**Background**

A group of public aquariums buys gifts for its shops by yearly tender. It wants a wooden desk automaton: a pair of jointed dolphins that leap over waves when switched on. Most will stand on adults' desks, and one will run on each shop counter. The maker is a small woodworking shop. It has no budget for moulds, and it buys its metal parts in batches of a few hundred.

**Goals**

- Each dolphin rises, noses over and dives in a continuous loop, and its back flexes as it goes. One leap takes 2 to 3.5 seconds.
- It runs for 10 hours away from a socket, recharges from any 5 V USB-C charger, and can run while it charges.
- One control starts and stops it.
- It makes no more than 40 dB(A) at 1 m.
- It runs for 500 hours without repair.
- The tender price is at most 75 euros, ex works.

**Constraints**

- Volume: 1,200 a year.
- Room on the shelf: 230 mm long, 120 mm deep and 200 mm high, with the figures at any point of their travel.
- Mass: at most 450 g, to stay in the cheap parcel rate once boxed.
- People will touch it. It must take a hand laid on the back of either dolphin (20 N) and a thumb on the control (50 N), and must not tip over.
- Holding a dolphin still while it runs must harm neither the hand nor the drive.
- The dolphins must never strike each other.
- It lives in heated rooms, at 30 to 65% relative humidity through the year.
- The drive and the power store must be replaceable with hand tools.

# The design

**What the shelf, the hand and the charge ask**

The running load is tiny. A dolphin with its link weighs about 20 g, so lifting it asks 2 to 3 mN·m at the crank. With friction and the bending of the back I allow 10 mN·m each, an estimate to be tested. People set the strength: 20 N on a dolphin is a hundred times its weight. The mass limit and the ten hours set the drive.

**One crank makes the whole leap**

A plate cam that lifts 21 mm from a 15 mm base radius reaches 36 mm out, and gives lift without pitch. A crank does both. The dolphin stands on a slotted link. The crank pin turns at 10.5 mm, and a fixed guide pin 25 mm above the shaft runs in the slot. The body rises 21 mm and rocks 25° each way (sin⁻¹ 10.5/25), fastest at the top, where a dolphin noses over.

The pins stand 14.5 to 35.5 mm apart. The slot lets the guide pin travel from 11.5 to 38 mm, so its ends never act as stops. A wire tether holds each tail on an arc, which arches the back as the nose dips.

**The waves are the frame**

Two beech plates, 8 mm thick and 16 mm apart, are both scenery and bearing housings. Each dolphin swims outside its own plate. Their middle planes are 53 mm apart and each is about 32 mm wide, so 20 mm stays clear at any phase.

The rear crest stands 120.3 mm above the floor. With the dark dolphin's 49.5 mm link, the pale one's belly line would sink to 81 − 10.5 + 49.5 = 120 mm, and its flippers hang just below that line over the plate. The pale link therefore measures 52 mm from crank pin to belly.

**One motor, hidden in a drum**

Two motors would let each dolphin keep its own time. The second, with its housing, adds about 70 g to roughly 435 g, which passes the 450 g allowed, nearly doubles the current and eats into the 75 euros. One motor drives both.

The gearmotor is 25 mm across and 37.3 mm long. It fits neither under the roof of a 25 mm base nor in the 16 mm gap. It goes through the rear plate into a turned beech drum, whose end clears the terminals by 0.7 mm. A 1 mm steel mount on a 2 mm rubber pad is there to keep gear noise out of the wood.

At 171:1 it gives 24 rpm and 60 mN·m, three times the 20 mN·m allowed for both cranks. Under only 20 mN·m it runs faster: 24 × (200 − 20)/(200 − 60) = 31 rpm, with its stall at 200 mN·m.

That is a leap in 1.9 s at 3.7 V and about 1.7 s on a full cell, under the 2 s asked. So a regulator on the board feeds the motor 3 V. The no-load speed falls from 34.3 to 34.3 × 3/3.7 = 27.8 rpm, the load takes 3.4 rpm of it, and 24.4 rpm is left: 2.5 s a leap. A smaller motor pulley would slow the cranks too, but the leap would still quicken with each charge.

**A belt that gives way**

Gears or a toothed belt would keep the dolphins in step. They would also pass on the motor's stall torque, at 3 V 200 × 3/3.7 = 160 mN·m: 0.16/0.0105 = 15 N at the crank pin, against a held dolphin. A 1.5 mm round polyurethane belt in 60° grooves slips at an estimated 30 mN·m, or 3 N at the pin.

The three pulleys have equal 20.5 mm pitch diameters, so the cranks also turn at 24 rpm. The price is creep: the two leaps drift slowly in phase.

**Pins and shafts under a hand**

With the hand in line with the link, the worst case is 20 N on the back, about 60 mm above the guide pin, with the link leaning 23°: 20 × 60 × sin 23° = 0.47 N·m. Over the 19 mm between the pins, that puts 25 N across the crank pin and 32 N on the guide pin.

- **Guide pin:** 2 mm thick and loaded 10.5 mm from the plate, it sees 32 × 10.5/0.785 = 430 MPa. That is too near yield for a plain pin, so it is a hardened dowel through the whole plate.
- **Crank pin:** it carries 31 N in all, only 2.5 mm from the wheel. At 100 MPa a plain dowel will do.
- **Crankshaft:** stainless 303, in two flanged 4 × 9 × 4 bearings in its own plate. At the outer bearing it sees 31 × 11.5/6.2 = 58 MPa.

Each shaft overhangs into the gap, so the belt comes off past the free ends of the pulleys.

The dark dolphin hangs 34.5 mm in front of the base's datum, outside the line of the two front corner feet at 29 mm. A fifth foot at 48.5 mm brings the load back inside.

The dark tail joint swings out to about 80 mm from the base's centre. On a 155 mm base, with its end feet at 60 mm, a hand there would tip the piece: 20 × (80 − 60) = 400 N·mm, against 4 × 60 = 240 N·mm from its weight. The base is therefore 175 mm long, with its front corner feet at 68.5 mm and the rear ones at 70 mm. The extra length costs about 29 g.

**Backs that bend without hinges**

Cross pins would show on every flank and could rattle. A solid 0.8 mm wire bent 24.5° over 12 mm strains by 1.4%, far past yield. Jacketed wire rope has wires only 0.04 mm thick: 0.02 × 0.0356 × 190,000 = 135 MPa. The tail's 0.6 mm rope bends 31° over 11 mm, at about 140 MPa.

Drilled reliefs 4 mm deep on each side of a gap provide that free length. The ropes stand on the hole floors, which sets the gaps at 4 and 3 mm without a gauge.

**Shapes a wood shop can cut 1,200 times**

With no moulds, almost everything visible is cut from wood: beech for the base, plates, drum and pale dolphin, mahogany for the dark dolphin and the crank wheels, walnut for the links. Both dolphins share one body, one middle and one tail, so one set of cutting programs and jigs serves both.

- **Base:** routed from above, below and the flat face. Its mortises are 7 mm longer than the tenons, so their round ends clear square corners.
- **Plates:** flat profiles, with clefts rounded to 1.1 mm for the cutter.
- **Bodies:** carved with a ball cutter. Fin roots are blended at 2 and 3 mm.
- **Middles, drum and pulleys:** turned.

The base shrinks across its grain by an estimated 1.4 mm in dry winter air, and the plywood cover does not. The cover has 0.8 mm of play on each side that way, and 0.3 mm at the ends.

**Charge, switch and leads**

The motor draws about 60 mA, so ten hours take 600 mAh of a 750 mAh lithium cell. On USB the motor is fed through a diode and the charger sees the cell alone, so a charge can end while the dolphins swim. The wall is thinned to 2.5 mm at the socket, so that a plug can latch.

The motor leads run down a channel in the rear plate into the base. Their plug has two poles and the cell's has three, so they cannot be swapped.

**Putting it together and opening it**

1. Press bearings and guide pins into the plates. Press each wheel on its shaft, push the shaft through, and add sleeve and pulley.
2. Fit motor, pad, mount and drum to the rear plate, and glue that plate into the base.
3. Fix the front plate with one screw from below, and stretch on the belt.
4. Fit board, cell, cover and feet.
5. Glue up each dolphin in a cradle, hang it on its pins with its tether, and push on the soft caps. The pale one's tether goes on first, since it runs between plate and dolphin.

The cell is under the cover's four screws. For the motor, slip off the belt, undo the front plate's screw inside the base and lift that plate out; the drum's screws then face the open side.

**Check against the brief**

- **Leap time:** met by the sum, at 60/24.4 = 2.5 s on the regulator's 3 V. With no load at all it would be 60/27.8 = 2.2 s, and with both cranks at the 30 mN·m where the belt slips, 60/17.5 = 3.4 s. To be timed, as the friction is a guess.
- **Looping leap with a flexing back:** met.
- **Ten hours:** to be tested. The sum leaves a fifth of the cell in reserve.
- **USB-C charging, and running meanwhile:** the power path is provided for; to be tested. The board also needs 5.1 kΩ from each CC pin to ground, or a charger with a C-to-C cable gives nothing. The model doesn't name these resistors yet.
- **One control:** met.
- **40 dB(A):** to be tested. The drum's screws bridge the pad.
- **500 hours:** to be tested. At 2.5 s a leap that is 500 × 3,600/2.5 = 720,000 bends of each rope, and brush wear in the motor.
- **75 euros:** not costed. One motor, shared dolphin shapes, bought pins and bearings, and no moulds serve it.
- **1,200 a year:** routing and turning suit batches, but the machine and bench hours for each piece are still to be worked out.
- **Room:** met. About 207 mm long, 101 mm deep and 173 mm high over a full turn.
- **450 g:** not shown. The sum gives about 435 g, but the 15 g left are only 5% of the beech, whose density varies by more. It is to be weighed; a heavy batch needs a longer pocket in the base, with the tipping sums redone.
- **20 N on a dolphin:** with the hand in line with the link, steel pins and shaft hold. With the hand on the centre line of the back, it does not tip from head to tail joint. Over the dark tail joint, 20 × (80 − 68.5) = 230 N·mm stands against 4.2 × 68.5 = 290 N·mm from its weight. Across the slanting line from the corner foot to the fifth foot, the hand is 8.5 mm outside: 20 × 8.5 = 170 N·mm, against 4.2 × 45 = 190 N·mm. Only 2 mm nearer the outer flank, 20 × 10.4 = 208 N·mm tips it. The pale beak reaches 81 mm the other way: 20 × (81 − 70) = 220 N·mm, against 290 N·mm. Beyond the joint, on the dark flukes 119 mm out, less than 6 N tips it. At the dark tail the need is therefore missed. A hand toward head, tail or flank, the links, and the wood round the pins are to be tested.
- **50 N on the button:** to be tested. It passes through the switch's solder joints to two board screws. The whole piece weighs only about 4 N, so it slides under far less unless a hand steadies it.
- **Held dolphin:** the belt slips; its slip torque is to be tested.
- **Dolphins never strike:** met, with 20 mm clear.
- **Humidity:** to be tested over a year. The cover's play exceeds the expected shrinkage, but its screws sit 32 mm apart across the grain and must give by about 0.6 mm. Their holes leave 0.2 mm, so the cover needs slots, stepped to sink pan-head screws, as the feet lift it by only 0.5 mm.
- **Replaceable drive and cell:** met.

I accept two weak spots. The ropes are glued in, so a broken back means a new dolphin. The leaps drift in phase. A third stays open: the dark tail swings about 30 mm past the base, where it can be knocked and a push down on the flukes tips the piece. Before release that dolphin must move in over the feet and get a shorter tail, as its pulley meets the pale one's after 24 mm.

design.py (build123d, millimetres) builds the pieces and their assembly, and ends with product, the parts list, where each made piece names the folder of its shop programs. Its other words: bodies: what moves as one, the first standing still; joins: how the copies of a body hold; joints: a tree, each at 0 in the pose drawn; flexible: thin and springy; loops: pins that close a linkage; couples: gears, screws, belts and cables; cables: drawn only; order: each copy with the way it comes from, and how far; show: about six seconds of the product at work; yearly: how many are made in a year; spec: the ratings, loads, sizes and flows of such a product; drives: what moves each axis. Part 1 of 2:

FILE: design.py
"""Dolphin pair automaton: a gearmotor and a round belt turn two cranks; each rocks a slotted link with a jointed dolphin on it."""
import functools
import math

from build123d import *

# Heads point to -x; the dark dolphin swims on the -y side, the pale one and the drum on the +y side. Angles run anticlockwise from +x, seen from -y.

# Base (its own heights count from its underside)
BASE_L, BASE_W, BASE_T = 175, 96, 25
OVAL_W, OVAL_FULLNESS = 110, 2.25
FLAT_Y = BASE_W - OVAL_W / 2
DOME_IN_X, DOME_IN_Y, DOME_BLEND = 16.5, 11, 5
DOME = [(-1, 0), (6, 0.05), (12.5, 0.2), (18.5, 0.45), (23, 0.77), (26, 1.12)]  # height, share of the inset
LIFT = 0.5  # the feet stand this far proud
DECK = LIFT + BASE_T
FOOT_D, FOOT_H, FOOT_SEAT_D = 8, 2, 8.5
FEET = [*((s * x, y) for s in (-1, 1) for x, y in ((68.5, -29), (70, 27))), (0, -48.5)]  # close to the rim all round, so that a hand over the dark tail joint does not tip it
COVER_L, COVER_W, COVER_T, COVER_R, COVER_PLAY = 112, 79, 3, 24, 0.3
COVER_SIDE_PLAY = 0.8  # the base shrinks across its grain in dry air and the plywood does not
THIN_WALL, WALL = 2.5, 5  # behind the flat face: at the socket, and elsewhere
COVER_Y = FLAT_Y - THIN_WALL - COVER_SIDE_PLAY - COVER_W / 2
COVER_SCREWS = [(s * 50.5, y) for s in (-1, 1) for y in (-18, 14)]
WOOD_SCREW_D, WOOD_SCREW_L, WOOD_PILOT_D, WOOD_PILOT_DEPTH, WOOD_CLEAR_D = 2.5, 16, 1.8, 14, 2.7
POCKET_L, POCKET_W, POCKET_H, POCKET_R = 66, 74, 11, 3.5
BAY_L = 42
BAYS = [(21, 18.5), (29, 14)]  # width and height of the room over the board, and of the way that its low parts slide back into
BAY_H = BAYS[0][1]
NICHE_L, NICHE_W = 20, 10  # the board's tongue enters the wall here
NICHE_Y = FLAT_Y - THIN_WALL - NICHE_W / 2
LAMP_AT, LAMP_D = (-17, 18), 2.05  # window of the charge lamp
PIPE_D, PIPE_L, PIPE_SUNK = 2, 11.5, 1  # light pipe
LEAD_HOLE_D, LEAD_HOLE_DEPTH = 8, 15.5  # passes the motor's plug

# Wave plates (outlines in x and height over the floor; a list for each sweep from corner to corner)
PLATE_T, PLATE_GAP = 8, 16
NOTCH_R = 1.1  # the clefts between the waves end round
FRONT_WAVES = [
    [(-16.5, DECK), (-14.5, 31), (-13.5, 37), (-14.3, 43.5), (-17, 49.5), (-21.5, 54.5), (-27, 58.5), (-32.5, 63.5), (-36.5, 70.3), (-37.8, 77.5),
     (-36.5, 84), (-32.5, 89.7), (-26.3, 93.7), (-17.5, 95.4), (-9, 94.2), (-3.3, 91), (0, 86.3), (1.2, 81), (0, 76.2), (-4.3, 73.7), (-8.2, 75),
     (-10.3, 78.2), (-10.2, 81.7), (-7, 86)],
    [(-7, 86), (-12.3, 84.2), (-14.5, 81), (-15, 76.5), (-13.3, 71.5), (-9.5, 68), (-4.3, 67), (1, 68), (5, 70.3), (10, 75.5), (13.6, 83), (15, 91), (13.8, 100)],
    [(13.8, 100), (11, 94), (7, 91.8), (3, 93), (0.2, 96), (-0.7, 100), (0.6, 104.2), (4.7, 107.7), (11.5, 110.3), (19, 111.2), (31.5, 109.3), (40.3, 104.7),
     (47.3, 97.8), (51.6, 90.5), (52.8, 83.5), (51.8, 76.7), (48.5, 70), (42.5, 62.3), (34.5, 54), (27.7, 47), (24.2, 41), (23.2, 35.5), (23.6, 30.5), (24.7, DECK)]]
REAR_WAVES = [
    [(-25.6, DECK), (-25.5, 34), (-25.6, 42), (-26.3, 48.5), (-28.6, 55), (-32, 61.5), (-37.4, 74.3), (-40.6, 83.6), (-42.7, 93.5), (-43, 102), (-41.4, 109.2),
     (-37.4, 115), (-31.5, 119), (-24.8, 120.3), (-17.2, 118.5), (-12, 114.3), (-9.8, 108.4), (-11.7, 102.4), (-15.3, 99.2), (-21, 97.3), (-29.5, 98.5)],
    [(-29.5, 98.5), (-24.7, 93.9), (-20, 91.6), (-13.5, 90.6), (-6.5, 91.7), (-0.5, 94.3), (3.4, 97.2), (4.8, 99.6), (4.2, 101.8), (2.2, 103.1), (0.2, 102.9), (-2, 102)],
    [(-2, 102), (0.2, 107), (4.7, 111.3), (10.4, 113), (16, 111.3), (19.2, 107), (20.2, 102.2), (19, 97), (16.2, 92.8), (11, 88.3)],
    [(11, 88.3), (18.6, 90.3), (24, 92.6), (28.2, 95.2), (30, 97.6), (29.6, 99.8), (27.3, 100.8), (24.5, 100.5)],
    [(24.5, 100.5), (26.3, 103.3), (29.6, 106), (34.8, 107.4), (40, 106.2), (43.6, 102.5), (45, 96.7), (44.8, 91), (42.5, 85.2), (37.4, 78), (32.5, 70.4),
     (29, 61.5), (26.5, 52.3), (25.1, 45), (24.8, 36), (25, DECK)]]
FRONT_CLEFTS, REAR_CLEFTS = (1, 2), (1, 3)  # the sweeps that start in a cleft
TENON_L, TENON_H, TENON_LEAD, SLIP = 26, 9.5, 1, 0.1
LEAD_IN = 0.3  # at the mouth of each seat
FRONT_TENON_X, REAR_TENON_X = 4, 0
MORTISE_L, MORTISE_DEPTH, MORTISE_R = TENON_L + 7, TENON_H + 0.5, 3
# The rear plate is glued. The front plate lifts out for work on the motor: one long wood screw from below draws its shoulders onto the deck.
PLATE_SCREW_L, PLATE_PILOT_DEPTH = 25, 21

# Cranks, links and tethers (offsets count outward from a plate's outer face)
SHAFT_Z, DARK_X, PALE_X = 81, 23, -24.5
THROW, GUIDE_RISE, ANCHOR_BACK = 10.5, 25, 24.5
LOBES, LOBE_AT, LOBE_R, VALLEY_R = 8, 12, 6.3, 1.05
WHEEL_T, WHEEL_OFF = 6, 2
PIN_D, PIN_HOLE_D, CRANK_PIN_L, GUIDE_PIN_L, PIN_END = 2, 1.9, 14, 24, 16  # ISO 2338; the guide pin is a hardened ISO 8734, and goes through the whole plate
LINK_W, LINK_T, LINK_OFF, LINK_HEEL, LINK_EYE_D = 8, 4, 8.5, 5.5, 2.2
SLOT_W, SLOT_FROM, SLOT_TO = 2.4, 10.5, 39
SLOT_R = 0.75  # the corners of the slot's square ends
DARK_LINK_L, PALE_LINK_L = 49.5, 52  # crank pin to belly; the pale dolphin has the taller plate to clear
LINK_IN, LINK_LEAD, HEEL_R = 10, 0.6, 0.5  # the link's whole section goes into the body and stands on the mortise's floor
END_PLAY = 0.2
WASHER_D, WASHER_BORE, WASHER_T = 5, 2.2, 0.3
SPACER_D, SPACER_BORE, SPACER_L = 5, 2.2, 8
CAP_D, CAP_RIM_T, CAP_BOSS_D, CAP_H, CAP_BORE = 6, 2, 4, 3.5, 1.7
WIRE_D, WIRE_HOLE_D, WIRE_BEND_R, WIRE_CAP_D, WIRE_CAP_H, WIRE_CAP_BORE = 1, 1.2, 1.5, 5.5, 2, 0.8
DARK_TETHER_L, PALE_TETHER_L = 63.5, 62.5  # the dark one is a little longer, so that its back never closes the gap
TETHER_SIDE, TAIL_CAP_SIDE, WIRE_PROUD = 5.5, 5.3, 0.3  # shank and cap from the dolphin's middle plane

# Shafts, bearings and belt
# Each shaft runs in two flanged bearings in its own plate. All three pulleys overhang into the gap, so the belt comes off past their free ends.
BEARING_BORE, BEARING_D, BEARING_W, FLANGE_D, FLANGE_T, INNER_RING_D, OUTER_RING_BORE = 4, 9, 4, 10.3, 1, 5.2, 5.6  # F684ZZ
BEARING_SEAT_D, JOURNAL_D, SHOULDER_D, SHOULDER_L, SLEEVE_BORE = 8.9, 3.98, 5, 0.3, 4.1
SHAFT_FLOAT = 0.3  # set with a feeler as the pulley is pressed on
# Both seats are drawn as turned. The knurl raises them by 0.25 at most, so the pulley's passes the bearings and the sleeve at 3.85.
PULLEY_KNURL_D, PULLEY_BORE, WHEEL_KNURL_D, WHEEL_BORE, WHEEL_GRIP = 3.6, 3.5, 9, 8.9, 4.4
COLLAR_D, COLLAR_T, COLLAR_SEAT_D = 13, 1, 13.2  # the wheel is pressed home on this collar with epoxy, which keeps it from tilting
COLLAR_SUNK = FLANGE_T + SHAFT_FLOAT + SHOULDER_L + COLLAR_T - WHEEL_OFF
SHAFT_CHAMFER, SHAFT_RAMP = 0.3, 0.5
PULLEY_D, PULLEY_T, PITCH_D, BELT_D = 23, 6, 20.5, 1.5
GROOVE_ANGLE, GROOVE_R = 60, 0.5
SLEEVE_L = (PLATE_GAP - PULLEY_T) / 2 - FLANGE_T
MOTOR_PULLEY_T, HUB_D, HUB_L, HUB_BORE, SET_SCREW_D, SET_SCREW_L = 4.4, 10.4, 3.8, 4.05, 2.5, 3  # of the motor's pulley

# Motor and drum
MOTOR_X, MOTOR_Z = 1.5, 47.5
DRUM_D, DRUM_L, DRUM_EDGE_R = 43, 32.5, 1
DRUM_BORE, DRUM_END_T, DRUM_CHAMFER, DRUM_SEAT_D, DRUM_SEAT_DEPTH = 29, 3, 0.4, 43.4, 1.5
DRUM_SCREW_L, DRUM_SCREWS_APART, DRUM_PILOT_DEPTH = 19, (DRUM_D + DRUM_BORE) / 2, 11
MOTOR_D, GEARBOX_L, CAN_D, CAN_L, BOSS_D, BOSS_L, TERMINAL_L, TERMINAL_AT = 25, 25, 24.4, 12.3, 7, 2.5, 1.5, 9  # GM25-300 at 171:1
MOTOR_SHAFT_D, MOTOR_SHAFT_L, MOTOR_FLAT, MOTOR_FLAT_L, MOTOR_HOLES, MOTOR_THREAD_L = 4, 12, 1.5, 8, 17, 4.5
# The motor reaches through the rear plate into the drum. It is screwed to a steel mount, which the drum's two screws hold on a rubber pad.
MOUNT_L, MOUNT_W, MOUNT_T, BOSS_HOLE_D, M3_CLEAR_D, MOTOR_SCREW_L = 44, 30, 1, 7.2, 3.4, 5
PAD_T, PAD_HOLE_D, MOTOR_HOLE_D = 2, 25.2, 26
CHANNEL_W, CHANNEL_DEPTH = 6.5, 5  # passes the motor's leads with their plug
MOTOR_RPM, MOTOR_RATED, MOTOR_STALL = 24, 0.06, 0.2  # at 3.7 V; on the board's 3 V it turns at 24 rpm under 0.02 and stalls at 0.16

# Dolphin (the body's origin is where the link enters its belly; rows are x, half width, belly, back)
TRUNK = [(-42, 0.4, 11.7, 12.5), (-41.6, 1.2, 10.9, 13.3), (-40.5, 2, 10.1, 14.3), (-38, 3, 9.2, 15.5), (-34, 4.6, 8, 17), (-31, 6, 7, 18.6), (-28, 7.5, 5.9, 21.2),
         (-25, 8.9, 4.7, 24), (-21, 10.3, 3.2, 26.2), (-16, 11.4, 1.6, 27.3), (-10, 12, 0.3, 27.4), (-3, 12.1, -0.6, 26.7), (4, 11.7, -0.9, 25.5), (11, 10.8, -0.7, 23.8),
         (17, 9.8, -0.2, 22), (23, 8.7, 0.5, 20)]
REAR_FACE, REAR_TILT, RIM_R = (21, 11), -6, 0.8
DORSAL = [(18.5, 14.8, 6, 2.9), (21.5, 16, 4.3, 2.3), (23.8, 18, 2.6, 1.7), (25.4, 19.8, 1.8, 1.2), (26.5, 21.1, 1.1, 0.8), (27, 21.6, 0.4, 0.3)]  # z, x, half chord, half thickness
FLIPPER_ROOT, FLIPPER_WAY, FLIPPER_CHORD = (-5.5, 9, 8.5), (10.5, 6, -8.5), (8.5, 0, 10.5)
FLIPPER = [(-3, 0, 6, 2.6), (2, 0.3, 6, 2.8), (6, 0.2, 4.8, 2.3), (9.5, -0.3, 3.3, 1.7), (12.5, -0.4, 2.2, 1.3), (14.6, -0.3, 1.4, 0.9), (15.5, -0.2, 0.5, 0.35)]  # span, shift, half chord, half thickness
DORSAL_BLEND, FLIPPER_BLEND, FORK_R = 2, 3, 2.2
EYE_AT, EYE_Y, EYE_D, EYE_HOLE_D = (-18, 13.5), 10.5, 2.5, 2.6
SOCKET_L, SOCKET_W, SOCKET_MOUTH = LINK_W + SLIP, LINK_T + 2 * SLIP, -2  # mortise for the link
CORNER_D, CORNER_IN = 2, 0.7  # drilled at its corners, so that the link's square edges pass
SOCKET_CORNERS = [(u * (SOCKET_L / 2 - CORNER_IN), v * (SOCKET_W / 2 - CORNER_IN)) for u in (-1, 1) for v in (-1, 1)]
MIDDLE_L, MIDDLE_FRONT_D, MIDDLE_REAR_D = 18.5, 18, 9
TAIL = [(0, 4, -4, 4, 2), (5, 3.6, -3.4, 3.4, 2), (10, 3.4, -2.9, 2.9, 2), (15, 3.8, -2.6, 2.6, 2.2), (18, 5.1, -2.3, 2.5, 2.5), (22, 8.7, -2, 2.4, 3),
        (26, 12.4, -1.6, 2.3, 3.5), (30, 14.9, -1.2, 2.2, 4), (34, 16.2, -0.9, 2.1, 4.5), (40, 15.8, -0.5, 2.1, 5)]  # x, half width, under, over, fullness
FLUKE_EDGE = [(31.5, 0), (33, 4.5), (35, 10.5), (38, 14), (38.6, 15), (37.5, 17)]
TAIL_PIN = 15.5
GAP_1, GAP_2 = 4, 3
# Each spine is a length of wire rope in a nylon jacket, which keeps glue out of its strands and its cut ends from fraying. Pushed to the floors of two blind holes,
# it sets the gap. The reliefs funnel it in and leave it so long a free stretch that its wires, 0.04 and 0.03 thick, bend to no more than 140 MPa.
SPINE_1_D, SPINE_2_D, GLUE_PLAY = 0.8, 0.6, 0.2
STRANDS, STRAND, CORE, JACKET_BORE = 6, 0.24, 0.28, 0.72  # strands of 19 wires round a core strand, in shares of the jacket's diameter
RELIEVED_D, RELIEVED_L, SPINE_BORE, DRILL_POINT = 2.2, 4, 8.5, 118  # depths from each face
FREE_1, FREE_2 = GAP_1 + 2 * RELIEVED_L, GAP_2 + 2 * RELIEVED_L  # rope that is free to bend
TUBE_D, TUBE_BORE, TUBE_PLAY = 2.5, 1, 0.5  # a soft clear tube covers the rope in each gap
BACK_BEND, TAIL_BEND = 27, 42  # each way from straight, until the rims meet; a turn of the crank asks 24.5 and 31 at most
MIDDLE_SPAN, TAIL_SPAN = GAP_1 / 2 + MIDDLE_L + GAP_2 / 2, GAP_2 / 2 + TAIL_PIN
TAIL_SHARE = (SPINE_1_D / SPINE_2_D) ** 4 * FREE_2 / FREE_1 * TAIL_SPAN / (MIDDLE_SPAN + TAIL_SPAN)  # bend at the tail for each degree at the back

DARK_CRANK, DARK_MIDDLE = 190, -13
PALE_CRANK, PALE_MIDDLE = 305, -7

# Electrics
BOARD_L, BOARD_W, BOARD_T, BOARD_R, TONGUE_L, TONGUE_W = 60, 21, 1.6, 1, 13, 2.8
BOARD_FRONT = FLAT_Y - WALL - 0.5
BOARD_Y, BOARD_TOP = BOARD_FRONT - BOARD_W / 2, LIFT + POCKET_H
BOARD_SCREWS, BOARD_SCREW_L, BOARD_PILOT_DEPTH = [(-26.5, 28), (26.5, 28)], 9.5, 9
TAPPING_D, TAPPING_PILOT_D, TAPPING_CLEAR_D = 2.2, 1.6, 2.4
USB_X, USB_W, USB_H, USB_L, USB_SUNK, USB_MOUTH_W, USB_MOUTH_H = 6, 8.94, 3.26, 9.17, 0.2, 8.34, 2.56  # USB Type-C receptacle, near enough to the face for a plug to latch
USB_OPENING_W, USB_OPENING_H, USB_OPENING_R = 9.6, 3.9, 1.5
USB_Z = BOARD_TOP + USB_H / 2
SWITCH_W, SWITCH_L, SWITCH_H, STEM_D, STEM_L, STEM_IN, STROKE = 8, 9, 4, 2.5, 7, 3, 2
SWITCH_FRONT = BOARD_FRONT - 0.5
BUTTON_X, BUTTON_Z = -9, BOARD_TOP + SWITCH_H / 2
BUTTON_D, BUTTON_L, BUTTON_PROUD, BUTTON_HOLE_D, BUTTON_BORE, BUTTON_CHAMFER = 10, 7.5, 4.5, 10.8, 2.6, 0.4
BUTTON_GRIP = SWITCH_FRONT + STEM_L - (FLAT_Y + BUTTON_PROUD - BUTTON_L)
PH_PITCH, PH_L, PH_H, PLUG_L, PLUG_H, PLUG_IN = 2, 7.6, 4.8, 6.8, 3.6, 4.6  # JST PH
MOTOR_SOCKET_X, CELL_SOCKET_X, SOCKET_MOUTH_Y = 13, -6, BOARD_FRONT - BOARD_W
CELL_L, CELL_W, CELL_T, CELL_AT, TAPE_T = 40, 30, 6, (-16.5, -16.5), 0.5  # 603040
LEAD_D = 0.9

ON_FLOOR = (Align.CENTER, Align.CENTER, Align.MIN)
HANGING = (Align.CENTER, Align.CENTER, Align.MAX)


def oval(a, b, n=2.0, m=2.0, count=24):
    """A face with half axes a and b; n and m over 2 make it fuller than an ellipse."""
    turns = [2 * math.pi * k / count for k in range(count)]
    scales = []
    for t in turns:
        low, high = 0.9, 1.5
        for _ in range(40):
            r = (low + high) / 2
            low, high = (r, high) if abs(r * math.cos(t)) ** n + abs(r * math.sin(t)) ** m < 1 else (low, r)
        scales.append(r)
    points = [Vector(a * r * math.cos(t), b * r * math.sin(t)) for r, t in zip(scales, turns)]
    return Face(Wire([Edge.make_spline(points, periodic=True, parameters=list(range(count + 1)))]))


def across(x, half, low, high, n=2.0):
    """A section of the dolphin at x."""
    return Plane((x, 0, (low + high) / 2), (0, 0, -1), (1, 0, 0)) * oval((high - low) / 2, half, 2, n)


def dome():
    with BuildPart() as part:
        loft([Pos(0, 0, z) * oval(BASE_L / 2 - DOME_IN_X * share, OVAL_W / 2 - DOME_IN_Y * share, OVAL_FULLNESS, OVAL_FULLNESS) for z, share in DOME])
    return part.part


FRONT_Y, REAR_Y = -PLATE_GAP - PLATE_T, PLATE_T  # outer faces
MORTISES = [(FRONT_TENON_X, FRONT_Y + PLATE_T / 2), (REAR_TENON_X, REAR_Y - PLATE_T / 2)]
LEAD_HOLE_AT = (MOTOR_X, REAR_Y - CHANNEL_DEPTH / 2)


def make_base():
    with BuildPart() as base:
        with Locations((0, FLAT_Y)):
            Box(BASE_L + 10, BASE_W + 5, BASE_T, align=(Align.CENTER, Align.MAX, Align.MIN))
        with BuildSketch(Plane.XY.offset(BASE_T)):
            with Locations(*MORTISES):
                RectangleRounded(MORTISE_L, PLATE_T + 2 * SLIP, MORTISE_R)
        extrude(amount=-MORTISE_DEPTH, mode=Mode.SUBTRACT)
        with BuildSketch():
            with Locations((0, COVER_Y)):
                RectangleRounded(COVER_L + 2 * COVER_PLAY, COVER_W + 2 * COVER_SIDE_PLAY, COVER_R + COVER_PLAY)
        extrude(amount=COVER_T, mode=Mode.SUBTRACT)
        for length, width, height in ((POCKET_L, POCKET_W, POCKET_H), *((BAY_L, *bay) for bay in BAYS)):
            with BuildSketch():
                with Locations((0, FLAT_Y - WALL - width / 2)):
                    RectangleRounded(length, width, POCKET_R)
            extrude(amount=height, mode=Mode.SUBTRACT)
        with BuildSketch():
            with Locations((USB_X, NICHE_Y)):
                RectangleRounded(NICHE_L, NICHE_W, POCKET_R)
        extrude(amount=BAY_H, mode=Mode.SUBTRACT)
        with BuildSketch(Plane.XZ.offset(-FLAT_Y)):
            with Locations((USB_X, USB_Z - LIFT)):
                RectangleRounded(USB_OPENING_W, USB_OPENING_H, USB_OPENING_R)
            with Locations((BUTTON_X, BUTTON_Z - LIFT)):
                Circle(BUTTON_HOLE_D / 2)
        extrude(amount=WALL + 0.5, mode=Mode.SUBTRACT)
        for spots, d, depth in ((FEET, FOOT_SEAT_D, FOOT_H - LIFT), (COVER_SCREWS, WOOD_PILOT_D, COVER_T + WOOD_PILOT_DEPTH),
                                (BOARD_SCREWS, TAPPING_PILOT_D, POCKET_H + BOARD_PILOT_DEPTH), ([LAMP_AT], LAMP_D, BASE_T),
                                ([LEAD_HOLE_AT], LEAD_HOLE_D, LEAD_HOLE_DEPTH)):
            with Locations(*spots):
                Cylinder(d / 2, depth, align=ON_FLOOR, mode=Mode.SUBTRACT)
        with Locations(Pos(*MORTISES[0], POCKET_H) * Rot(180, 0, 0)):
            CounterSinkHole(WOOD_CLEAR_D / 2, WOOD_SCREW_D, BASE_T - POCKET_H, 90)
        add(dome(), mode=Mode.INTERSECT)
        fillet(base.edges().filter_by(GeomType.BSPLINE).filter_by_position(Axis.Z, BASE_T - 0.01, BASE_T + 0.01), DOME_BLEND)
    return base.part


def make_cover():
    with BuildPart() as cover:
        with BuildSketch():
            with Locations((0, COVER_Y)):
                RectangleRounded(COVER_L, COVER_W, COVER_R)
        extrude(amount=COVER_T)
        with Locations(*[Pos(x, y) * Rot(180, 0, 0) for x, y in COVER_SCREWS]):
            CounterSinkHole(WOOD_CLEAR_D / 2, WOOD_SCREW_D, counter_sink_angle=90)
    return cover.part


def wave_outline(waves, clefts, tenon_x):
    left, right = tenon_x - TENON_L / 2, tenon_x + TENON_L / 2
    with BuildSketch() as outline:
        with BuildLine():
            for sweep_points in waves:
                Spline(*sweep_points)
            Polyline(waves[-1][-1], (right, DECK), (right, DECK - TENON_H), (left, DECK - TENON_H), (left, DECK), waves[0][0])
        make_face()
        for k in clefts:
            fillet(outline.vertices().sort_by_distance((*waves[k][0], 0))[0], NOTCH_R)
        chamfer(outline.vertices().group_by(Axis.Y)[0], TENON_LEAD)
    return outline.sketch


def wave_plate(outline, shaft_x):
    with BuildPart() as plate:
        extrude(outline, PLATE_T, dir=(0, 0, 1))
        with Locations(Pos(shaft_x, SHAFT_Z, PLATE_T), Pos(shaft_x, SHAFT_Z) * Rot(180, 0, 0)):
            CounterSinkHole(BEARING_SEAT_D / 2, BEARING_SEAT_D / 2 + LEAD_IN, PLATE_T, 90)
        with Locations((shaft_x, SHAFT_Z + GUIDE_RISE)):
            Hole(PIN_HOLE_D / 2)
        with Locations((shaft_x + ANCHOR_BACK, SHAFT_Z)):
            Hole(WIRE_HOLE_D / 2)
    return plate.part


def make_front_plate():
    """Its inner face lies at z = 0."""
    with BuildPart() as plate:
        add(wave_plate(wave_outline(FRONT_WAVES, FRONT_CLEFTS, FRONT_TENON_X), DARK_X))
        with Locations(Pos(FRONT_TENON_X, DECK - TENON_H, PLATE_T / 2) * Rot(90, 0, 0)):
            Hole(WOOD_PILOT_D / 2, PLATE_PILOT_DEPTH)
    return plate.part


MOTOR_SCREWS, DRUM_SCREWS = ([(MOTOR_X + s * apart / 2, MOTOR_Z) for s in (-1, 1)] for apart in (MOTOR_HOLES, DRUM_SCREWS_APART))


def make_rear_plate():
    """Its outer face lies at z = 0."""
    with BuildPart() as plate:
        add(wave_plate(wave_outline(REAR_WAVES, REAR_CLEFTS, REAR_TENON_X), PALE_X))
        with Locations((MOTOR_X, MOTOR_Z)):
            Cylinder(DRUM_SEAT_D / 2, DRUM_SEAT_DEPTH, align=ON_FLOOR, mode=Mode.SUBTRACT)
            Box(CHANNEL_W, MOTOR_Z, CHANNEL_DEPTH, align=(Align.CENTER, Align.MAX, Align.MIN), mode=Mode.SUBTRACT)
            Hole(MOTOR_HOLE_D / 2)
        with Locations(*DRUM_SCREWS):
            Hole(TAPPING_CLEAR_D / 2)
    return plate.part


def make_drum():
    """Its rim lies at z = 0."""
    with BuildPart() as drum:
        Cylinder(DRUM_D / 2, DRUM_SEAT_DEPTH + DRUM_L, align=ON_FLOOR)
        fillet(drum.edges().sort_by(Axis.Z)[-1], DRUM_EDGE_R)
        chamfer(drum.edges().sort_by(Axis.Z)[0], DRUM_CHAMFER)
        Cylinder(DRUM_BORE / 2, DRUM_SEAT_DEPTH + DRUM_L - DRUM_END_T, align=ON_FLOOR, mode=Mode.SUBTRACT)
        with GridLocations(DRUM_SCREWS_APART, 0, 2, 1):
            Cylinder(TAPPING_PILOT_D / 2, DRUM_PILOT_DEPTH, align=ON_FLOOR, mode=Mode.SUBTRACT)
    return drum.part


def wheel_outline():
    with BuildSketch() as outline:
        Circle(LOBE_AT)
        with PolarLocations(LOBE_AT, LOBES):
            Circle(LOBE_R)
        valleys = [v for v in outline.vertices() if math.hypot(v.X, v.Y) < LOBE_AT + LOBE_R - 2]
        fillet(valleys, VALLEY_R)
    return outline.sketch


def make_wheel():
    with BuildPart() as wheel:
        extrude(wheel_outline(), WHEEL_T)
        Cylinder(COLLAR_SEAT_D / 2, COLLAR_SUNK, align=ON_FLOOR, mode=Mode.SUBTRACT)
        Cylinder(WHEEL_BORE / 2, WHEEL_GRIP, align=ON_FLOOR, mode=Mode.SUBTRACT)
        chamfer(wheel.edges(Select.LAST).filter_by(GeomType.CIRCLE).sort_by(Axis.Z)[0], LEAD_IN)
        with Locations((THROW, 0)):
            Hole(PIN_HOLE_D / 2)
    return wheel.part


# The crankshaft's outline from each end, as (diameter, z); z = 0 is the plate's outer face. Both seats for wood are knurled.
PULLEY_FROM, SHOULDER_AT = -PLATE_T - FLANGE_T - SLEEVE_L, FLANGE_T + SHAFT_FLOAT
SHAFT_START, SHAFT_END, COLLAR_FACE = PULLEY_FROM - PULLEY_T, WHEEL_OFF + WHEEL_GRIP - SLIP, WHEEL_OFF + COLLAR_SUNK
PULLEY_END = [(PULLEY_KNURL_D - 2 * SHAFT_CHAMFER, SHAFT_START), (PULLEY_KNURL_D, SHAFT_START + SHAFT_CHAMFER), (PULLEY_KNURL_D, PULLEY_FROM),
              (JOURNAL_D, PULLEY_FROM + SHAFT_RAMP), (JOURNAL_D, SHOULDER_AT), (SHOULDER_D, SHOULDER_AT), (SHOULDER_D, SHOULDER_AT + SHOULDER_L), (COLLAR_D, SHOULDER_AT + SHOULDER_L)]
WHEEL_END = [(WHEEL_KNURL_D - 2 * SHAFT_CHAMFER, SHAFT_END), (WHEEL_KNURL_D, SHAFT_END - SHAFT_CHAMFER), (WHEEL_KNURL_D, COLLAR_FACE), (COLLAR_D, COLLAR_FACE)]


def make_crankshaft():
    with BuildPart() as shaft:
        with BuildSketch(Plane.XZ):
            Polygon((0, SHAFT_START), *((d / 2, z) for d, z in PULLEY_END + WHEEL_END[::-1]), (0, SHAFT_END), align=None)
        revolve(axis=Axis.Z)
    return shaft.part


GROOVE_SINE, GROOVE_SLOPE = math.sin(math.radians(GROOVE_ANGLE / 2)), math.tan(math.radians(GROOVE_ANGLE / 2))
GROOVE_APEX = PITCH_D / 2 - BELT_D / 2 / GROOVE_SINE


def pulley_section(thickness):
    half = (PULLEY_D / 2 - GROOVE_APEX) * GROOVE_SLOPE
    with BuildSketch(Plane.XZ) as section:
        Rectangle(PULLEY_D / 2, thickness, align=(Align.MIN, Align.CENTER))
        Polygon((GROOVE_APEX, 0), (PULLEY_D / 2, -half), (PULLEY_D / 2, half), align=None, mode=Mode.SUBTRACT)
        fillet(section.vertices().sort_by_distance((GROOVE_APEX, 0, 0))[0], GROOVE_R)
    return section.sketch


def make_crank_pulley():
    with BuildPart() as pulley:
        revolve(pulley_section(PULLEY_T), Axis.Z)
        with Locations((0, 0, PULLEY_T / 2)):
            CounterSinkHole(PULLEY_BORE / 2, PULLEY_BORE / 2 + LEAD_IN, counter_sink_angle=90)
    return pulley.part


SET_SCREW_AT = (MOTOR_PULLEY_T + HUB_L) / 2


def make_motor_pulley():
    """Its hub points to +z, away from the motor, and ends flush with the shaft."""
    with BuildPart() as pulley:
        revolve(pulley_section(MOTOR_PULLEY_T), Axis.Z)
        Cylinder(HUB_D / 2, MOTOR_PULLEY_T / 2 + HUB_L, align=ON_FLOOR)
        with Locations((0, 0, MOTOR_PULLEY_T / 2 + HUB_L), Pos(0, 0, -MOTOR_PULLEY_T / 2) * Rot(180, 0, 0)):
            CounterSinkHole(HUB_BORE / 2, HUB_BORE / 2 + LEAD_IN, counter_sink_angle=90)  # 4 mm D shaft
        with Locations(Pos(0, 0, SET_SCREW_AT) * Rot(0, 90, 0)):
            Cylinder(SET_SCREW_D / 2, HUB_D, align=ON_FLOOR, mode=Mode.SUBTRACT)
    return pulley.part


def link_outline(length):
    """The crank pin's eye is the origin."""
    with BuildSketch() as outline:
        with Locations((0, -LINK_HEEL)):
            Rectangle(LINK_W, LINK_HEEL + length + LINK_IN, align=(Align.CENTER, Align.MIN))
        fillet(outline.vertices().group_by(Axis.Y)[0], HEEL_R)
        chamfer(outline.vertices().group_by(Axis.Y)[-1], LINK_LEAD)
    return outline.sketch


def make_link(length):
    with BuildPart() as link:
        extrude(link_outline(length), LINK_T / 2, both=True)
        with BuildSketch():
            with Locations((0, (SLOT_FROM + SLOT_TO) / 2)):
                RectangleRounded(SLOT_W, SLOT_TO - SLOT_FROM, SLOT_R)
        extrude(amount=LINK_T, both=True, mode=Mode.SUBTRACT)
        Hole(LINK_EYE_D / 2)
    return link.part


def make_dark_link():
    return make_link(DARK_LINK_L)


def make_pale_link():
    return make_link(PALE_LINK_L)


REAR_PLANE = Plane((REAR_FACE[0], 0, REAR_FACE[1]), (0, 1, 0), (math.cos(math.radians(REAR_TILT)), 0, math.sin(math.radians(REAR_TILT))))
EYE_FLOOR = EYE_Y - EYE_D / 2


def funnel(rope_d):
    """How far the drill's point reaches from the relief's full diameter to the rope's hole."""
    return (RELIEVED_D - rope_d - GLUE_PLAY) / 2 / math.tan(math.radians(DRILL_POINT / 2))


def spine_hole(rope_d):
    """Relief, funnel and glued bore, from z = 0 down."""
    r = (rope_d + GLUE_PLAY) / 2
    with BuildPart() as hole:
        with BuildSketch(Plane.XZ):
            Polygon((0, 0), (0, -SPINE_BORE), (r, -SPINE_BORE), (r, -RELIEVED_L), (RELIEVED_D / 2, funnel(rope_d) - RELIEVED_L), (RELIEVED_D / 2, 0), align=None)
        revolve(axis=Axis.Z)
    return hole.part


@functools.cache
def body_skin():
    """Trunk, dorsal fin and both flippers, carved in one."""
    flipper_plane = Plane(FLIPPER_ROOT, FLIPPER_CHORD, FLIPPER_WAY)
    with BuildPart() as skin:
        loft([across(*row) for row in TRUNK])
        split(bisect_by=REAR_PLANE, keep=Keep.BOTTOM)
        fillet(skin.faces().sort_by(Axis.X)[-1].edges(), RIM_R)
        loft([Pos(x, 0, z) * oval(chord, thick) for z, x, chord, thick in DORSAL])
        fillet(skin.edges(Select.LAST).filter_by(lambda e: e.is_closed).sort_by(SortBy.LENGTH)[-1], DORSAL_BLEND)
        flipper = loft([flipper_plane * Pos(shift, 0, span) * oval(chord, thick) for span, shift, chord, thick in FLIPPER], mode=Mode.PRIVATE)
        for fin in (flipper, mirror(flipper, Plane.XZ, mode=Mode.PRIVATE)):
            add(fin)
            fillet(skin.edges(Select.LAST).filter_by(lambda e: e.is_closed).sort_by(SortBy.LENGTH)[-1], FLIPPER_BLEND)
    return skin.part


def make_body():
    with BuildPart() as body:
        add(body_skin())
        with BuildSketch(Plane.XY.offset(SOCKET_MOUTH)):
            Rectangle(SOCKET_L, SOCKET_W)
            with Locations(*SOCKET_CORNERS):
                Circle(CORNER_D / 2)
        extrude(amount=LINK_IN - SOCKET_MOUTH, mode=Mode.SUBTRACT)
        with Locations(*[Plane((EYE_AT[0], s * EYE_FLOOR, EYE_AT[1]), z_dir=(0, s, 0)) for s in (-1, 1)]):
            Cylinder(EYE_HOLE_D / 2, 2 * EYE_D, align=ON_FLOOR, mode=Mode.SUBTRACT)
        with Locations(REAR_PLANE):
            add(spine_hole(SPINE_1_D), mode=Mode.SUBTRACT)
    return body.part


def make_dark_body():
    return make_body()


def make_pale_body():
    return make_body()


def make_middle():
    """Along z, from its front face."""
    with BuildPart() as middle:
        Cone(MIDDLE_FRONT_D / 2, MIDDLE_REAR_D / 2, MIDDLE_L, align=ON_FLOOR)
        fillet(middle.edges().filter_by(GeomType.CIRCLE), RIM_R)
        with Locations(Rot(180, 0, 0)):
            add(spine_hole(SPINE_1_D), mode=Mode.SUBTRACT)
        with Locations((0, 0, MIDDLE_L)):
            add(spine_hole(SPINE_2_D), mode=Mode.SUBTRACT)
    return middle.part


def make_dark_middle():
    return make_middle()


def make_pale_middle():
    return make_middle()


@functools.cache
def tail_skin():
    far = TAIL[-1][0] + 5
    with BuildPart() as skin:
        loft([across(*row) for row in TAIL])
        with BuildSketch() as notch:
            with BuildLine():
                Spline(*FLUKE_EDGE)
                Polyline(FLUKE_EDGE[-1], (far, FLUKE_EDGE[-1][1]), (far, 0))
                mirror(about=Plane.XZ)
            make_face()
            fillet(notch.vertices().sort_by(Axis.X)[0], FORK_R)
        extrude(amount=5, both=True, mode=Mode.SUBTRACT)
    return skin.part


def make_tail():
    with BuildPart() as tail:
        add(tail_skin())
        with Locations(Rot(0, -90, 0)):
            add(spine_hole(SPINE_2_D), mode=Mode.SUBTRACT)
        with Locations(Pos(TAIL_PIN, 0, 0) * Rot(90, 0, 0)):
            Hole(WIRE_HOLE_D / 2)
    return tail.part


def make_dark_tail():
    return make_tail()


def make_pale_tail():
    return make_tail()


SWIM_OFF = LINK_OFF + LINK_T / 2
TAIL_LEG = TETHER_SIDE + TAIL_CAP_SIDE + WIRE_CAP_H + WIRE_PROUD
THROUGH_PLATE = PLATE_T + END_PLAY + WIRE_CAP_H + WIRE_PROUD
DARK_ANCHOR_LEG, PALE_ANCHOR_LEG = SWIM_OFF + TETHER_SIDE + THROUGH_PLATE, -(SWIM_OFF - TETHER_SIDE + THROUGH_PLATE)  # along +y: a U and a Z


def make_tether(length, anchor_leg):
    with BuildPart() as tether:
        with BuildLine() as path:
            FilletPolyline((0, anchor_leg), (0, 0), (length, 0), (length, TAIL_LEG), radius=WIRE_BEND_R)
        with BuildSketch(Plane.XZ.offset(-anchor_leg)):
            Circle(WIRE_D / 2)
        sweep(path=path.line)
    return tether.part


def make_dark_tether():
    return make_tether(DARK_TETHER_L, DARK_ANCHOR_LEG)


def make_pale_tether():
    return make_tether(PALE_TETHER_L, PALE_ANCHOR_LEG)


def make_button():
    with BuildPart() as button:
        Cylinder(BUTTON_D / 2, BUTTON_L, align=ON_FLOOR)
        chamfer(button.edges().filter_by(GeomType.CIRCLE), BUTTON_CHAMFER)
        Cylinder(BUTTON_BORE / 2, BUTTON_GRIP, align=ON_FLOOR, mode=Mode.SUBTRACT)
    return button.part


def motor_flange(thickness, middle_d):
    with BuildPart() as flange:
        with BuildSketch():
            SlotOverall(MOUNT_L, MOUNT_W)
        extrude(amount=thickness)
        Hole(middle_d / 2)
        with GridLocations(DRUM_SCREWS_APART, 0, 2, 1):
            Hole(TAPPING_CLEAR_D / 2)
    return flange.part


def make_motor_pad():
    return motor_flange(PAD_T, PAD_HOLE_D)


def make_motor_mount():
    with BuildPart() as mount:
        add(motor_flange(MOUNT_T, BOSS_HOLE_D))
        with GridLocations(MOTOR_HOLES, 0, 2, 1):
            Hole(M3_CLEAR_D / 2)
    return mount.part


def board_outline():
    with BuildSketch() as outline:
        with Locations((0, BOARD_Y)):
            Rectangle(BOARD_L, BOARD_W)
        with Locations((USB_X, BOARD_FRONT)):
            Rectangle(TONGUE_L, 2 * TONGUE_W)
        fillet(outline.vertices(), BOARD_R)
    return outline.sketch


def make_board():
    with BuildPart() as board:
        extrude(board_outline(), BOARD_T)
        with Locations(*BOARD_SCREWS):
            Hole(TAPPING_CLEAR_D / 2)
    return board.part


# Bought parts

def ring(outside, bore, length):
    with BuildPart() as part:
        Cylinder(outside / 2, length, align=ON_FLOOR)
        Hole(bore / 2)
    return part.part


def dowel(length):
    with BuildPart() as pin:
        Cylinder(PIN_D / 2, length, align=ON_FLOOR)
        chamfer(pin.edges().filter_by(GeomType.CIRCLE), 0.2)
    return pin.part


def cap(d, rim, boss, height, bore):
    with BuildPart() as part:
        Cylinder(d / 2, rim, align=ON_FLOOR)
        Cylinder(boss / 2, height, align=ON_FLOOR)
        fillet(part.edges().filter_by(GeomType.CIRCLE).filter_by(lambda e: e.radius > d / 2 - 0.01).sort_by(Axis.Z)[-1], 0.5)
        fillet(part.edges().sort_by(Axis.Z)[-1], 0.4)
        Hole(bore / 2)
    return part.part


def screw(profile):
    """Turned from (radius, z) points, with a cross recess."""
    top, head = max(z for _, z in profile), max(r for r, _ in profile)
    with BuildPart() as part:
        with BuildSketch(Plane.XZ):
            Polygon((0, profile[0][1]), *profile, (0, top), align=None)
        revolve(axis=Axis.Z)
        with Locations(Pos(0, 0, top), Pos(0, 0, top) * Rot(0, 0, 90)):
            Box(head, head / 4, head / 3, align=HANGING, mode=Mode.SUBTRACT)
    return part.part


def wood_screw(length):
    r = WOOD_SCREW_D / 2
    return screw([(0.1, -length), (r, 3 - length), (r, -r), (2 * r, 0)])


def tapping_screw(length):
    return screw([(0.2, -length), (TAPPING_D / 2, 1.8 - length), (TAPPING_D / 2, 0), (2.1, 0), (2.1, 1.1), (1.4, 1.8)])


def make_motor_screw():
    """A button head, low enough to pass under the pulley."""
    with BuildPart() as part:
        with BuildSketch(Plane.XZ):
            Polygon((0, -MOTOR_SCREW_L), (1.2, -MOTOR_SCREW_L), (1.5, 0.3 - MOTOR_SCREW_L), (1.5, 0), (2.85, 0), (2.85, 0.3), (2.3, 1), (1.3, 1.65), (0, 1.65), align=None)
        revolve(axis=Axis.Z)
        with BuildSketch(Plane.XY.offset(1.65)):
            RegularPolygon(1, 6, major_radius=False)
        extrude(amount=-1.1, mode=Mode.SUBTRACT)
    return part.part


def make_set_screw():
    with BuildPart() as part:
        Cylinder(SET_SCREW_D / 2, SET_SCREW_L, align=HANGING)
        chamfer(part.edges().sort_by(Axis.Z)[0], 0.3)
        with BuildSketch():
            RegularPolygon(0.65, 6, major_radius=False)
        extrude(amount=-1.2, mode=Mode.SUBTRACT)
    return part.part


def make_bearing_outer_ring():
    """With its shields; the flange bears on z = 0."""
    with BuildPart() as part:
        Cylinder(FLANGE_D / 2, FLANGE_T, align=ON_FLOOR)
        Cylinder(BEARING_D / 2, BEARING_W - FLANGE_T, align=HANGING)
        Hole(OUTER_RING_BORE / 2)
    return part.part


def make_bearing_inner_ring():
    with BuildPart() as part:
        with Locations((0, 0, FLANGE_T)):
            Cylinder(INNER_RING_D / 2, BEARING_W, align=HANGING)
        Hole(BEARING_BORE / 2)
    return part.part


def make_foot():
    with BuildPart() as foot:
        Cone(FOOT_D / 2 - 0.65, FOOT_D / 2, FOOT_H, align=HANGING)
    return foot.part


def make_motor():
    """Its mounting face lies at z = 0, the shaft points to +z."""
    with BuildPart() as motor:
        Cylinder(MOTOR_D / 2, GEARBOX_L, align=HANGING)
        Cylinder(CAN_D / 2, GEARBOX_L + CAN_L, align=HANGING)
        Cylinder(BOSS_D / 2, BOSS_L, align=ON_FLOOR)
        with Locations((0, 0, -GEARBOX_L - CAN_L)):
            with GridLocations(TERMINAL_AT, 0, 2, 1):
                Box(0.5, 2, TERMINAL_L, align=HANGING)
        with Locations((0, 0, BOSS_L)):
            Hole(MOTOR_SHAFT_D / 2 + 0.02, BOSS_L + GEARBOX_L / 2)
        with GridLocations(MOTOR_HOLES, 0, 2, 1):
            Hole(1.5, MOTOR_THREAD_L)
    return motor.part


def make_motor_shaft():
    with BuildPart() as shaft:
        with Locations((0, 0, MOTOR_SHAFT_L)):
            Cylinder(MOTOR_SHAFT_D / 2, MOTOR_SHAFT_L + GEARBOX_L / 2 - 0.1, align=HANGING)
            with Locations((MOTOR_FLAT, 0)):
                Box(MOTOR_SHAFT_D, MOTOR_SHAFT_D, MOTOR_FLAT_L, align=(Align.MIN, Align.CENTER, Align.MAX), mode=Mode.SUBTRACT)
    return shaft.part


PULLEYS = [(MOTOR_X, MOTOR_Z), (DARK_X, SHAFT_Z), (PALE_X, SHAFT_Z)]
BELT_L = math.pi * PITCH_D + sum(math.dist(a, b) for a, b in zip(PULLEYS, PULLEYS[1:] + PULLEYS[:1]))


def make_belt():
    """As it lies stretched on its three pulleys."""
    with BuildSketch() as span:
        Polygon(*PULLEYS, align=None)
        offset(amount=PITCH_D / 2)
    with BuildPart() as belt:
        with BuildSketch(Plane((0, SHAFT_Z + PITCH_D / 2, 0), z_dir=(1, 0, 0))):
            Circle(BELT_D / 2)
        sweep(path=span.sketch.face().outer_wire())
    return belt.part


def make_eye():
    with BuildPart() as eye:
        Sphere(EYE_D / 2)
    return eye.part


def spine_tube(gap):
    with BuildPart() as tube:
        Cylinder(TUBE_D / 2, gap - TUBE_PLAY)
        Hole(TUBE_BORE / 2)
    return tube.part


def make_spine(rope_d, gap, bend):
    free, reach = gap + 2 * RELIEVED_L, gap / 2 + SPINE_BORE
    with BuildPart() as spine:
        with BuildLine(Plane.XZ) as path:
            Line((-reach, 0), (-free / 2, 0))
            TangentArc((-free / 2, 0), step((0, 0), bend, free / 2), tangent=(1, 0))
            Line(step((0, 0), bend, free / 2), step((0, 0), bend, reach))
        with BuildSketch(Plane.YZ.offset(-reach)):
            Circle(rope_d / 2)
            Circle(JACKET_BORE * rope_d / 2, mode=Mode.SUBTRACT)
            Circle(CORE * rope_d / 2)
            with PolarLocations(rope_d / 4, STRANDS):  # without their lay
                Circle(STRAND * rope_d / 2)
        sweep(path=path.line)
    return spine.part


def make_front_spine(swimmer):
    return make_spine(SPINE_1_D, GAP_1, swimmer.bend_1)


def make_rear_spine(swimmer):
    return make_spine(SPINE_2_D, GAP_2, swimmer.bend_2)


def make_usb_socket():
    """Its mouth lies at z = 0."""
    with BuildPart() as socket:
        with BuildSketch():
            RectangleRounded(USB_W, USB_H, 1.3)
        extrude(amount=-USB_L)
        with BuildSketch():
            RectangleRounded(USB_MOUTH_W, USB_MOUTH_H, 1.2)
        extrude(amount=-6.2, mode=Mode.SUBTRACT)
        with Locations((0, 0, -6.2)):
            Box(6.69, 0.7, 4.45, align=ON_FLOOR)
    return socket.part


def make_switch():
    with BuildPart() as switch:
        Box(SWITCH_W, SWITCH_H, SWITCH_L, align=HANGING)
        Hole(STEM_D / 2 + 0.05, STEM_IN + STROKE)
    return switch.part


def make_switch_stem():
    with BuildPart() as stem:
        with Locations((0, 0, -STEM_IN)):
            Cylinder(STEM_D / 2, STEM_IN + STEM_L, align=ON_FLOOR)
    return stem.part


def ph_socket(poles):
    """Its mouth lies at z = 0; a slot in one wall takes the plug's key, two windows its barbs."""
    with BuildPart() as socket:
        Box(PH_PITCH * poles + 1.9, PH_H, PH_L, align=HANGING)
        Box(PH_PITCH * poles + 0.7, PLUG_H + 0.1, PLUG_IN, align=HANGING, mode=Mode.SUBTRACT)
        with Locations((0, -PH_H / 2)):
            Box(1.1, 2, PLUG_IN, align=HANGING, mode=Mode.SUBTRACT)
        with Locations((0, 0, -PLUG_IN / 2)):
            Box(PH_PITCH * poles + 2, 1.4, 1.4, mode=Mode.SUBTRACT)
    return socket.part


def ph_plug(poles):
    with BuildPart() as plug:
        with Locations((0, 0, -PLUG_IN)):
            Box(PH_PITCH * poles + 0.6, PLUG_H, PLUG_L, align=ON_FLOOR)
            with Locations((0, -PLUG_H / 2)):
                Box(1, 1, PLUG_L, align=ON_FLOOR)
        with BuildSketch(Plane.XZ):
            with Locations((0, -PLUG_IN / 2)):
                Trapezoid(PH_PITCH * poles + 1.3, 1.2, 72, rotation=180)
        extrude(amount=0.6, both=True)
    return plug.part


def make_light_pipe():
    with BuildPart() as pipe:
        Cylinder(PIPE_D / 2, PIPE_L, align=HANGING)
    return pipe.part


def make_cell():
    with BuildPart() as cell:
        Box(CELL_W, CELL_L, CELL_T, align=HANGING)
        fillet(cell.edges().filter_by(Axis.Y), 1.5)
    return cell.part


def make_tape():
    with BuildPart() as tape:
        Box(CELL_W - 10, CELL_L - 10, TAPE_T, align=HANGING)
    return tape.part


# Places

def step(point, angle, length):
    return point[0] + length * math.cos(math.radians(angle)), point[1] + length * math.sin(math.radians(angle))


def heading(a, b):
    return math.degrees(math.atan2(b[1] - a[1], b[0] - a[0]))


def toward(angle):
    return [math.cos(math.radians(angle)), 0, math.sin(math.radians(angle))]


def pitched(point, y, angle=0):
    """The piece's x is turned to that angle."""
    return Pos(point[0], y, point[1]) * Rot(0, -angle, 0)


def facing(point, y, side, angle=0):
    """The piece's z points along side * y, its x along that angle."""
    return pitched(point, y, angle) * Rot(-90 * side, 0, 0)

class Swimmer:
    """The pins and angles of one dolphin's linkage; side is -1 for the dark one."""

    def __init__(self, name, side, shaft_x, face_y, link_l, tether_l, crank, middle_pitch):
        self.name, self.side, self.face_y, self.crank, self.middle_pitch = name, side, face_y, crank, middle_pitch
        self.y = self.out(SWIM_OFF)
        self.shaft, self.guide, self.anchor = (shaft_x, SHAFT_Z), (shaft_x, SHAFT_Z + GUIDE_RISE), (shaft_x + ANCHOR_BACK, SHAFT_Z)
        self.link_l, self.tether_l = link_l, tether_l
        self.pin, self.pitch, self.belly, self.rear, self.flex_1 = self.body_at(crank)
        self.middle_front = step(self.flex_1, middle_pitch, GAP_1 / 2)
        self.flex_2 = step(self.flex_1, middle_pitch, MIDDLE_SPAN)
        reach, span = TAIL_SPAN, math.dist(self.flex_2, self.anchor)
        self.tail_pitch = heading(self.flex_2, self.anchor) + math.degrees(math.acos((reach ** 2 + span ** 2 - tether_l ** 2) / (2 * reach * span)))
        self.tail_front, self.tail_pin = step(self.flex_2, self.tail_pitch, GAP_2 / 2), step(self.flex_2, self.tail_pitch, reach)
        self.tether_pitch = heading(self.anchor, self.tail_pin)
        self.bend_1, self.bend_2 = middle_pitch - self.pitch - REAR_TILT, self.tail_pitch - middle_pitch

    def body_at(self, crank):
        pin = step(self.shaft, crank, THROW)
        pitch = heading(pin, self.guide) - 90
        belly = step(pin, pitch + 90, self.link_l)
        rear = step(step(belly, pitch, REAR_FACE[0]), pitch + 90, REAR_FACE[1])
        return pin, pitch, belly, rear, step(rear, pitch + REAR_TILT, GAP_1 / 2)

    def arch(self, turned):
        _, pitch, _, _, flex = self.body_at(self.crank - turned)
        low, high = -TAIL_BEND, TAIL_BEND
        for _ in range(20):
            bend = (low + high) / 2
            middle = pitch + REAR_TILT + bend / TAIL_SHARE
            pin = step(step(flex, middle, MIDDLE_SPAN), middle + bend, TAIL_SPAN)
            low, high = (bend, high) if math.dist(pin, self.anchor) < self.tether_l else (low, bend)
        return round(self.bend_2 - bend, 1)

    def out(self, offset):
        return self.face_y + self.side * offset

    def on(self, point, offset, angle=0):
        return facing(point, self.out(offset), self.side, angle)

    def at(self, point):
        return [point[0], self.y, point[1]]

    def bearings(self):
        return [self.on(self.shaft, 0), facing(self.shaft, self.out(-PLATE_T), -self.side)]

    def wire_caps(self):
        return [self.on(self.anchor, END_PLAY), facing(self.anchor, self.out(-PLATE_T - END_PLAY), -self.side), facing(self.tail_pin, self.y + TAIL_CAP_SIDE, 1)]

    def eyes(self):
        return [pitched(self.belly, self.y, self.pitch) * Pos(EYE_AT[0], s * EYE_Y, EYE_AT[1]) for s in (-1, 1)]

    def tubes(self):
        bends = ((self.flex_1, self.pitch + REAR_TILT, self.middle_pitch, FREE_1), (self.flex_2, self.middle_pitch, self.tail_pitch, FREE_2))
        return [pitched(step(corner, (a + b) / 2 + 90, free / 2 * math.tan(math.radians(b - a) / 4)), self.y, (a + b) / 2) * Rot(0, 90, 0)
                for corner, a, b, free in bends]


DARK = Swimmer("dark", -1, DARK_X, FRONT_Y, DARK_LINK_L, DARK_TETHER_L, DARK_CRANK, DARK_MIDDLE)
PALE = Swimmer("pale", 1, PALE_X, REAR_Y, PALE_LINK_L, PALE_TETHER_L, PALE_CRANK, PALE_MIDDLE)
PAIR = (DARK, PALE)
MOTOR_AT, BELT_Y, MOTOR_Y = (MOTOR_X, MOTOR_Z), -PLATE_GAP / 2, -PAD_T
SOCKET_Z = BOARD_TOP - BOARD_T - PH_H / 2

if __name__ == "__main__":
    crank_pulley, crankshaft, wheel, eye = make_crank_pulley(), make_crankshaft(), make_wheel(), make_eye()
    inner_ring, outer_ring, sleeve = make_bearing_inner_ring(), make_bearing_outer_ring(), ring(SHOULDER_D, SLEEVE_BORE, SLEEVE_L)
    crank_pin, guide_pin = dowel(CRANK_PIN_L), dowel(GUIDE_PIN_L)
    washer, spacer = ring(WASHER_D, WASHER_BORE, WASHER_T), ring(SPACER_D, SPACER_BORE, SPACER_L)
    pin_cap, wire_cap = cap(CAP_D, CAP_RIM_T, CAP_BOSS_D, CAP_H, CAP_BORE), cap(WIRE_CAP_D, WIRE_CAP_H - 0.8, 3, WIRE_CAP_H, WIRE_CAP_BORE)
    foot, cover_screw, board_screw, drum_screw = make_foot(), wood_screw(WOOD_SCREW_L), tapping_screw(BOARD_SCREW_L), tapping_screw(DRUM_SCREW_L)
    motor_screw, front_tube, rear_tube = make_motor_screw(), spine_tube(GAP_1), spine_tube(GAP_2)
    assembly = Compound(children=[
        Pos(0, 0, LIFT) * make_base(),  # Base-1
        Pos(0, 0, LIFT) * make_cover(),  # Cover-1
        *[Pos(x, y, LIFT) * Rot(180, 0, 0) * cover_screw for x, y in COVER_SCREWS],  # Cover screw
        *[Pos(x, y, FOOT_H) * foot for x, y in FEET],  # Foot
        facing((0, 0), -PLATE_GAP, -1) * make_front_plate(),  # Front plate-1
        Pos(*MORTISES[0], BOARD_TOP) * Rot(180, 0, 0) * wood_screw(PLATE_SCREW_L),  # Plate screw-1
        facing((0, 0), REAR_Y, -1) * make_rear_plate(),  # Rear plate-1
        facing(MOTOR_AT, REAR_Y - DRUM_SEAT_DEPTH, 1) * make_drum(),  # Drum-1
        *[facing(spot, MOTOR_Y - MOUNT_T, -1) * drum_screw for spot in DRUM_SCREWS],  # Drum screw
        facing(MOTOR_AT, 0, -1) * make_motor_pad(),  # Motor pad-1
        facing(MOTOR_AT, MOTOR_Y, -1) * make_motor_mount(),  # Motor mount-1
        facing(MOTOR_AT, MOTOR_Y, -1) * make_motor(),  # Motor-1
        facing(MOTOR_AT, MOTOR_Y, -1, 90) * make_motor_shaft(),  # Motor shaft-1
        *[facing(spot, MOTOR_Y - MOUNT_T, -1) * motor_screw for spot in MOTOR_SCREWS],  # Motor screw
        facing(MOTOR_AT, BELT_Y, -1, 90) * make_motor_pulley(),  # Motor pulley-1
        Pos(MOTOR_X, BELT_Y - SET_SCREW_AT, MOTOR_Z + MOTOR_FLAT + SET_SCREW_L) * make_set_screw(),  # Set screw-1
        facing((0, 0), BELT_Y, -1) * make_belt(),  # Belt-1
        *[facing(s.shaft, BELT_Y, s.side) * crank_pulley for s in PAIR],  # Crank pulley
        *[s.on(s.shaft, 0) * crankshaft for s in PAIR],  # Crankshaft
        *[s.on(s.shaft, PULLEY_FROM) * sleeve for s in PAIR],  # Sleeve
        *[place * inner_ring for s in PAIR for place in s.bearings()],  # Bearing inner ring
        *[place * outer_ring for s in PAIR for place in s.bearings()],  # Bearing outer ring
        *[s.on(s.shaft, WHEEL_OFF, s.crank) * wheel for s in PAIR],  # Wheel
        *[s.on(s.pin, PIN_END - CRANK_PIN_L) * crank_pin for s in PAIR],  # Crank pin
        *[s.on(s.guide, PIN_END - GUIDE_PIN_L) * guide_pin for s in PAIR],  # Guide pin
        *[place * washer for s in PAIR for place in (s.on(s.pin, WHEEL_OFF + WHEEL_T), s.on(s.guide, SPACER_L))],  # Washer
        *[s.on(s.guide, 0) * spacer for s in PAIR],  # Spacer
        *[s.on(spot, LINK_OFF + LINK_T + END_PLAY) * pin_cap for s in PAIR for spot in (s.pin, s.guide)],  # Pin cap
        facing(DARK.pin, DARK.y, -1, DARK.pitch) * make_dark_link(),  # Dark link-1
        facing(PALE.pin, PALE.y, -1, PALE.pitch) * make_pale_link(),  # Pale link-1
        pitched(DARK.belly, DARK.y, DARK.pitch) * make_dark_body(),  # Dark body-1
        pitched(PALE.belly, PALE.y, PALE.pitch) * make_pale_body(),  # Pale body-1
        *[place * eye for s in PAIR for place in s.eyes()],  # Eye
        pitched(DARK.middle_front, DARK.y, DARK.middle_pitch) * Rot(0, 90, 0) * make_dark_middle(),  # Dark middle-1
        pitched(PALE.middle_front, PALE.y, PALE.middle_pitch) * Rot(0, 90, 0) * make_pale_middle(),  # Pale middle-1
        pitched(DARK.tail_front, DARK.y, DARK.tail_pitch) * make_dark_tail(),  # Dark tail-1
        pitched(PALE.tail_front, PALE.y, PALE.tail_pitch) * make_pale_tail(),  # Pale tail-1
        pitched(DARK.flex_1, DARK.y, DARK.pitch + REAR_TILT) * make_front_spine(DARK),  # Dark front spine-1
        pitched(PALE.flex_1, PALE.y, PALE.pitch + REAR_TILT) * make_front_spine(PALE),  # Pale front spine-1
        pitched(DARK.flex_2, DARK.y, DARK.middle_pitch) * make_rear_spine(DARK),  # Dark rear spine-1
        pitched(PALE.flex_2, PALE.y, PALE.middle_pitch) * make_rear_spine(PALE),  # Pale rear spine-1
        *[s.tubes()[0] * front_tube for s in PAIR],  # Front spine tube
        *[s.tubes()[1] * rear_tube for s in PAIR],  # Rear spine tube
        pitched(DARK.anchor, DARK.y - TETHER_SIDE, DARK.tether_pitch) * make_dark_tether(),  # Dark tether-1
